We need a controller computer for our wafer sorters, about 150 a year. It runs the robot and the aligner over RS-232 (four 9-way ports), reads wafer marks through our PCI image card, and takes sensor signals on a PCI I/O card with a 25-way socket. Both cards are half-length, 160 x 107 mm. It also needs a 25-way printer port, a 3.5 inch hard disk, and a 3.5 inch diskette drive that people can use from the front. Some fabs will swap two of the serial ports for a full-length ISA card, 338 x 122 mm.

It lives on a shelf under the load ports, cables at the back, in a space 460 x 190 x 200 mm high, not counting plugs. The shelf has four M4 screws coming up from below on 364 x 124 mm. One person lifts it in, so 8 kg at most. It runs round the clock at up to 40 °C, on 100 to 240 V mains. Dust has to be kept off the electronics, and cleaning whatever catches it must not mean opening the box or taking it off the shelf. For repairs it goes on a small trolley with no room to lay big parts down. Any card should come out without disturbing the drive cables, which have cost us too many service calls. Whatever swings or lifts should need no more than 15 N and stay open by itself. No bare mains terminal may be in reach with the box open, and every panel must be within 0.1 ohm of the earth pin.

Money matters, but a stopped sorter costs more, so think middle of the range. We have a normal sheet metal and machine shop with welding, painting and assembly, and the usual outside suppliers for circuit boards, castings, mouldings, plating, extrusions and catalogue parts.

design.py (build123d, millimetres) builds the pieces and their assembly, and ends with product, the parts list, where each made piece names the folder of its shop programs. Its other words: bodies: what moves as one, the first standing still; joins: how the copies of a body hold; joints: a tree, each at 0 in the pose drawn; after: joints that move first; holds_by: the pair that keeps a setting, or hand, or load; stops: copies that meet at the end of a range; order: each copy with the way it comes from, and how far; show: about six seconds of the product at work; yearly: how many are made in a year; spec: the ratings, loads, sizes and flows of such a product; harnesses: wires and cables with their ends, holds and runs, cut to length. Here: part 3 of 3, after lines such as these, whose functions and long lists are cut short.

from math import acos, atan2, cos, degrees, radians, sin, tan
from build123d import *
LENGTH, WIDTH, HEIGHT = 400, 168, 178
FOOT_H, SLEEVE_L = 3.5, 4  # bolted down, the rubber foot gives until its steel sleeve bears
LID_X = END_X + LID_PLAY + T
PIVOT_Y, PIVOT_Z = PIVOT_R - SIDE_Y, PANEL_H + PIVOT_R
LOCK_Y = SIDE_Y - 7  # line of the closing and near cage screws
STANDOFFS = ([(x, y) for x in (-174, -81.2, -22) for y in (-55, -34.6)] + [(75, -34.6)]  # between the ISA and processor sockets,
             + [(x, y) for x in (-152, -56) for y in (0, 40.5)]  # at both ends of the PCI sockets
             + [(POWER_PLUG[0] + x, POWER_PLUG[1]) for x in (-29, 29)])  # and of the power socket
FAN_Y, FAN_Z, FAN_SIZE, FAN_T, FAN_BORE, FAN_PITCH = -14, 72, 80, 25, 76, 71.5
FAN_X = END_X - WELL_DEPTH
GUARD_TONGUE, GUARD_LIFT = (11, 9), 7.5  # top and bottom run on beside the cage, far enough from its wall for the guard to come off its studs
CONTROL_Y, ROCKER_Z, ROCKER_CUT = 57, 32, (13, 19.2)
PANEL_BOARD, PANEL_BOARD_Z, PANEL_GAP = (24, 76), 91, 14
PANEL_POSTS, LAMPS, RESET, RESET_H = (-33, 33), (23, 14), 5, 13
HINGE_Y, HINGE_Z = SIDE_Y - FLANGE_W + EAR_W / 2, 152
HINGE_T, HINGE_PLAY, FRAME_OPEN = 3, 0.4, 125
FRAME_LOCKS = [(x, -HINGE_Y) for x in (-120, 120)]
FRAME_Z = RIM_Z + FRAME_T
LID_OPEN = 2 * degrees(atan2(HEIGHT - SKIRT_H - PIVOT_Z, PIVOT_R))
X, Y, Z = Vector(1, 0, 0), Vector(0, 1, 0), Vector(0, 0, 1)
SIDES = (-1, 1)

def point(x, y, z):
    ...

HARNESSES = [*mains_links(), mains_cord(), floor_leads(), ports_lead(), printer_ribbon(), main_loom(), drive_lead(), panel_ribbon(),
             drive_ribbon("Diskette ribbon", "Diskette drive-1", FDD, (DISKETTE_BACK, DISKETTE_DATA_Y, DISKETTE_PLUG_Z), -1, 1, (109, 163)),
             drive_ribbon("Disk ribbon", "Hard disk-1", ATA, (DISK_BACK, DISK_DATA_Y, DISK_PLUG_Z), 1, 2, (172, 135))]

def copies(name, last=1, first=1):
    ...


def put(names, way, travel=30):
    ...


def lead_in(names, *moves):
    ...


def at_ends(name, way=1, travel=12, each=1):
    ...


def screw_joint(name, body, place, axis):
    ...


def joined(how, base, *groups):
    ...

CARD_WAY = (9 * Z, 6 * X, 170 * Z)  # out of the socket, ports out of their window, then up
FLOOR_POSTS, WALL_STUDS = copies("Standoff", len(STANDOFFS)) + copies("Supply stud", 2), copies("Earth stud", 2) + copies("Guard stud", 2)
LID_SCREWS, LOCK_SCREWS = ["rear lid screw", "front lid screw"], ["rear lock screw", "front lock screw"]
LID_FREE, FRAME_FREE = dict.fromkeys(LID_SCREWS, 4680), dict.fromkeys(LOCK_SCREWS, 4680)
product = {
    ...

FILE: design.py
    "bodies": {
        "case": ["Body-1"],
        "lid": ["Lid-1", *copies("Lid corner", 2), "Port label-1", "Rating label-1"],
        "frame": ["Drive frame-1", "Hold-down pad-1", "Card stop-1", "Disk tray-1", "Hard disk-1", "Diskette tray-1", "Diskette drive-1", "Edge strip-1",
                  "Disk plug-1", "Diskette plug-1", "Ribbon clamp-1", *copies("Hinge arm", 2), *copies("Stop screw", 2), *copies("Tray nut", 8),
                  *[name for piece in ("Arm nut", "Arm screw", "Grommet", "Grommet screw", "Disk screw", "Tray screw", "Diskette screw") for name in copies(piece, 4)]],
        "rotor": ["Fan rotor-1"], "rocker": ["Power rocker-1"], "button": ["Reset button-1"],
        **{body: [name] for body, name in zip(LID_SCREWS + LOCK_SCREWS, copies("Lid screw", 2) + copies("Lock screw", 2))},
    },
    "joins": [
        *joined("weld", "Body-1", ["Rear panel-1", "Front panel-1", "Guide bracket-1"], copies("Hinge post", 2), copies("Pivot plate", 2)),  # spot welds
        *joined("weld", "Front panel-1", ["Fan bracket-1"]),
        *joined("weld", "Lid-1", copies("Lid corner", 2)),
        # Nuts, studs and standoffs are clinched: the sheet flows into a groove in the shank
        *joined("press", "Body-1", FLOOR_POSTS, WALL_STUDS, copies("Mounting sleeve", 4), copies("Lock nut", 2)),
        *joined("press", "Front panel-1", copies("Panel standoff", 2), copies("Cover nut", 2)),
        *joined("press", "Rear panel-1", copies("Inlet nut", 2)),
        *joined("press", "Card cage-1", copies("Cage nut", 4)),
        *joined("press", "Drive frame-1", copies("Tray nut", 8), copies("Arm nut", 4)),
        *joined("press", "Power supply-1", ["Supply plug-1"]),
        *joined("press", "Hard disk-1", ["Disk plug-1"]), *joined("press", "Diskette drive-1", ["Diskette plug-1"]),
        *joined("snap", "Guide bracket-1", copies("Card rail", 2)),
        *joined("snap", "Front panel-1", ["Power switch-1"]),
        *joined("snap", "Drive frame-1", ["Ribbon clamp-1"]), *joined("snap", "Mains guard-1", ["Printer clamp-1"]),
        *joined("glue", "Body-1", copies("Foot", 4), copies("Cable clip", 2), ["Tie mount-5"]),
        *joined("glue", "Lid-1", ["Port label-1", "Rating label-1"]),
        *joined("glue", "Drive frame-1", ["Hold-down pad-1", "Card stop-1"]),
        *joined("glue", "Power supply-1", copies("Tie mount", 4)),
        *joined("solder", "Backplane-1", copies("ISA socket", 3), copies("PCI socket", 6)),
        *joined("solder", "Processor card-1", ["Video socket-1", "Network socket-1", "Keyboard socket-1", "ISA stack socket-1", "PCI stack socket-1"]),
        *joined("solder", "Serial card-1", copies("Serial plug", 2)),
        *joined("solder", "Serial card-2", copies("Serial plug", 4, 3)),
        *joined("solder", "Panel board-1", ["Power lamp-1", "Disk lamp-1", "Reset switch-1"], copies("USB socket", 2)),
    ],
    "joints": [  # Lid and lock screws bear on bare patches, and so earth lid and frame.
        *[screw_joint(name, "case", point(s * LID_X, LOCK_Y, PIVOT_Z), s * X) for name, s in zip(LID_SCREWS, SIDES)],
        {"name": "lid", "type": "hinge", "on": "case", "moves": "lid", "at": point(0, PIVOT_Y, PIVOT_Z), "axis": [1, 0, 0],
         "range": [0, LID_OPEN], "after": LID_FREE, "holds_by": "hand"},
        *[{**screw_joint(name, "case", point(x, y, FRAME_Z), Z), "after": {**LID_FREE, "lid": LID_OPEN}} for name, (x, y) in zip(LOCK_SCREWS, FRAME_LOCKS)],
        {"name": "frame", "type": "hinge", "on": "case", "moves": "frame", "at": point(0, HINGE_Y, HINGE_Z), "axis": [-1, 0, 0],
         "range": [0, FRAME_OPEN], "after": {**LID_FREE, "lid": LID_OPEN, **FRAME_FREE}, "holds_by": "hand"},
        {"name": "fan", "type": "hinge", "on": "case", "moves": "rotor", "at": point(FAN_X, FAN_Y, FAN_Z), "axis": [1, 0, 0]},
        {"name": "power", "type": "hinge", "on": "case", "moves": "rocker", "at": point(LENGTH / 2, CONTROL_Y, ROCKER_Z), "axis": [0, 1, 0],
         "range": [0, 20], "holds_by": ["Power rocker-1", "Power switch-1"]},
        {"name": "reset", "type": "slide", "on": "case", "moves": "button", "at": point(LENGTH / 2, CONTROL_Y, PANEL_BOARD_Z + RESET), "axis": [-1, 0, 0], "range": [0, 0.3]},
    ],
    "stops": [
        {"joint": "lid", "at": 0, "between": ["Lid-1", "Rear panel-1"]},
        {"joint": "lid", "at": LID_OPEN, "between": ["Lid-1", "Body-1"]},
        {"joint": "frame", "at": 0, "between": ["Drive frame-1", "Body-1"]},
        *[{"joint": "frame", "at": FRAME_OPEN, "between": [f"Stop screw-{k}", f"Hinge post-{k}"]} for k in (1, 2)],
    ],
    "harnesses": HARNESSES,
    "order": [
        {"put": ["Body-1"]},
        put(FLOOR_POSTS, -Z), put(copies("Mounting sleeve", 4), Z, 160), put(WALL_STUDS, Y),  # all are clinched into bare sheet,
        put(copies("Lock nut", 2), -Z, 5),  # and these before it is folded
        lead_in(["Guide bracket-1"], 14 * Y, 170 * Z), put(copies("Hinge post", 2) + copies("Pivot plate", 2), Z, 60),
        {"group": "rear", "steps": [{"put": ["Rear panel-1"]}, put(copies("Inlet nut", 2), X)]},
        put(["@rear"], -X),
        {"group": "front", "steps": [{"put": ["Front panel-1"]}, put(copies("Cover nut", 2), -X), put(copies("Panel standoff", 2), X),
                                     put(["Fan bracket-1"], -X)]},
        put(["@front"], X),  # the welded case is coated here
        {"group": "cage", "steps": [{"put": ["Card cage-1"]}, put(copies("Cage nut", 4), X)]},
        lead_in(["@cage"], 3.5 * X, 170 * Z), put(copies("Cage washer", 4), -X), put(copies("Cage screw", 4), -X),
        put(["Mains inlet-1"], -X, 40), put(copies("Inlet screw", 2), -X),
        put(["Fuse holder-1"], -X, 45), lead_in(["Fuse nut-1"], 36 * X, -15 * Y, 15 * X, 130 * Z),
        {"group": "guard", "steps": [{"put": ["Mains guard-1"]}, put(["Cord gland-1"], X), put(["Gland nut-1"], -X, 45)]},
        *[lead_in(copies(f"Earth {piece}", 2), -20 * Y, 110 * Z) for piece in ("washer", "terminal", "nut")],  # the guard hangs on the cord meanwhile
        lead_in(["@guard"], -GUARD_LIFT * Y, 14 * X, -22 * Y, 130 * Z), *[lead_in(copies(f"Guard {piece}", 2), -30 * Y, 5 * X, 130 * Z) for piece in ("washer", "nut")],
        {"group": "controls", "steps": [{"put": ["Panel board-1"]}, put(["Power lamp-1", "Disk lamp-1", *copies("USB socket", 2)], X),
                                        put(["Reset switch-1", "Reset button-1"], X)]},
        put(["@controls"], -X), put(copies("Panel screw", 2), -X),
        put(["Power switch-1", "Power rocker-1"], X),
        put(["Fan-1", "Fan rotor-1"], Z, 130), put(copies("Fan screw", 4), X),
        put(["Filter-1"], X), put(["Filter cover-1"], X), put(copies("Cover screw", 2), X),
        put(copies("Card rail", 2), -X), put(copies("Cable clip", 2), Z),
        {"group": "backplane", "steps": [{"put": ["Backplane-1"]}, put(copies("ISA socket", 3) + copies("PCI socket", 6), Z)]},
        lead_in(["@backplane"], -4 * Y, 100 * Z, 7 * Y, 70 * Z), put(copies("Backplane screw", len(STANDOFFS)), Z, 160),
        put(["Printer clamp-1", "Tie mount-5"], -Y),
        *[step for k in (1, 2) for step in (
            {"group": f"serial {k}", "steps": [{"put": [f"Serial card-{k}"]}, put(copies("Serial plug", 2 * k, 2 * k - 1), Y),
                                               put([f"Serial bracket-{k}"], -X), put(copies("Jackscrew", 4 * k, 4 * k - 3), -X)]},
            lead_in([f"@serial {k}"], *CARD_WAY))],
        {"group": "processor", "steps": [
            {"put": ["Processor card-1"]}, put(["Video socket-1", "Network socket-1", "Keyboard socket-1", "ISA stack socket-1", "PCI stack socket-1"], Y),
            put(["Processor bracket-1"], -X), put(copies("Jackscrew", 14, 13), -X),
            put(copies("Module spacer", 4), Y), put(copies("Spacer screw", 4), -Y), put(["Processor module-1"], Y), put(copies("Module screw", 4), Y),
            put(["Heat sink-1"], Y), put(copies("Sink screw", 4), Y)]},
        lead_in(["@processor"], *CARD_WAY),
        {"group": "printer", "steps": [{"put": ["Printer bracket-1"]}, put(["Printer socket-1"], X), put(copies("Jackscrew", 18, 17), -X)]},
        lead_in(["@printer"], *CARD_WAY),
        {"group": "capture", "steps": [{"put": ["Capture card-1", "Capture bracket-1", *copies("Camera socket", 2)]}, put(copies("Jackscrew", 12, 9), -X)]},
        lead_in(["@capture"], *CARD_WAY),
        {"group": "signal", "steps": [{"put": ["Signal card-1", "Signal bracket-1", "Signal socket-1"]}, put(copies("Jackscrew", 16, 15), -X)]},
        lead_in(["@signal"], *CARD_WAY), put(copies("Bracket screw", 6), Z),
        {"group": "supply", "steps": [{"put": ["Power supply-1"]}, *at_ends("Supply bracket"), *at_ends("Supply screw", each=2),
                                      put(copies("Tie mount", 2), -Y), put(copies("Tie mount", 4, 3), Z)]},
        lead_in(["@supply"], 40 * Z, -14 * Y, 130 * Z), *[put(copies(f"Supply {piece}", 2), Z, 160) for piece in ("washer", "nut")],
        lead_in(["Supply plug-1"], -20 * X, 40 * Z, -10 * Y, 70 * Z),
        {"group": "disk", "steps": [{"put": ["Disk tray-1"]}, put(copies("Grommet", 4), Z), put(["Hard disk-1"], Z),
                                    put(copies("Disk screw", 2), -Y), put(copies("Disk screw", 4, 3), Y)]},
        {"group": "diskette", "steps": [{"put": ["Diskette tray-1"]}, put(["Diskette drive-1"], Z),
                                        put(copies("Diskette screw", 2), -Y), put(copies("Diskette screw", 4, 3), Y)]},
        {"group": "swing", "steps": [{"put": ["Drive frame-1"]}, put(copies("Tray nut", 8), -Z), *at_ends("Arm nut", -1, each=2),
                                     *at_ends("Hinge arm"), *at_ends("Arm screw", each=2), *at_ends("Stop screw"),
                                     put(["Edge strip-1"], Z), put(["Hold-down pad-1", "Card stop-1", "Ribbon clamp-1"], -Z)]},
        put(["@swing"], Z, 50), *at_ends("Frame pivot screw", -1),
        put(["@disk"], Z, 40), put(copies("Grommet screw", 4), Z), put(["@diskette"], Z, 40), put(copies("Tray screw", 4), Z),
        lead_in(["Disk plug-1"], 12 * X, 40 * Z), lead_in(["Diskette plug-1"], -12 * X, 40 * Z), put(copies("Lock screw", 2), Z),
        {"group": "top", "steps": [{"put": ["Lid-1"]}, put(copies("Lid corner", 2), -Z, 50)]},
        put(["@top"], Z, 60), *at_ends("Lid pivot screw"), *at_ends("Lid screw"),
        put(["Port label-1", "Rating label-1"], Z), put(copies("Foot", 4), -Z),
    ],
    "show": [
        {"move": LID_FREE, "seconds": 0.6},
        {"move": {"lid": LID_OPEN}, "seconds": 1.2},
        {"move": FRAME_FREE, "seconds": 0.6},
        {"move": {"frame": FRAME_OPEN}, "seconds": 1.4},
        {"move": {"power": 20}, "seconds": 0.3},
        {"light": True, "move": {"fan": 2160}, "seconds": 2, "steady": True},
    ],
    "spec": {
        "size": [LENGTH + 10, WIDTH, HEIGHT + FOOT_H], "grams": 6900, "volts": 230, "watts": 60, "ip": 20, "range_c": [0, 50],
        "mates": [["Fan bracket-1", "holes 71.5"], ["Mounting sleeve-1", "M4"], ["Card cage-1", "PC bracket 20.32"], ["ISA socket-1", "ISA 98"],
                  ["PCI socket-1", "PCI 5V 120"], ["Serial plug-1", "DE-9"], ["Printer socket-1", "DB-25"], ["Mains inlet-1", "IEC C14"],
                  ["Disk tray-1", "drive 3.5 inch"]],
    },
}
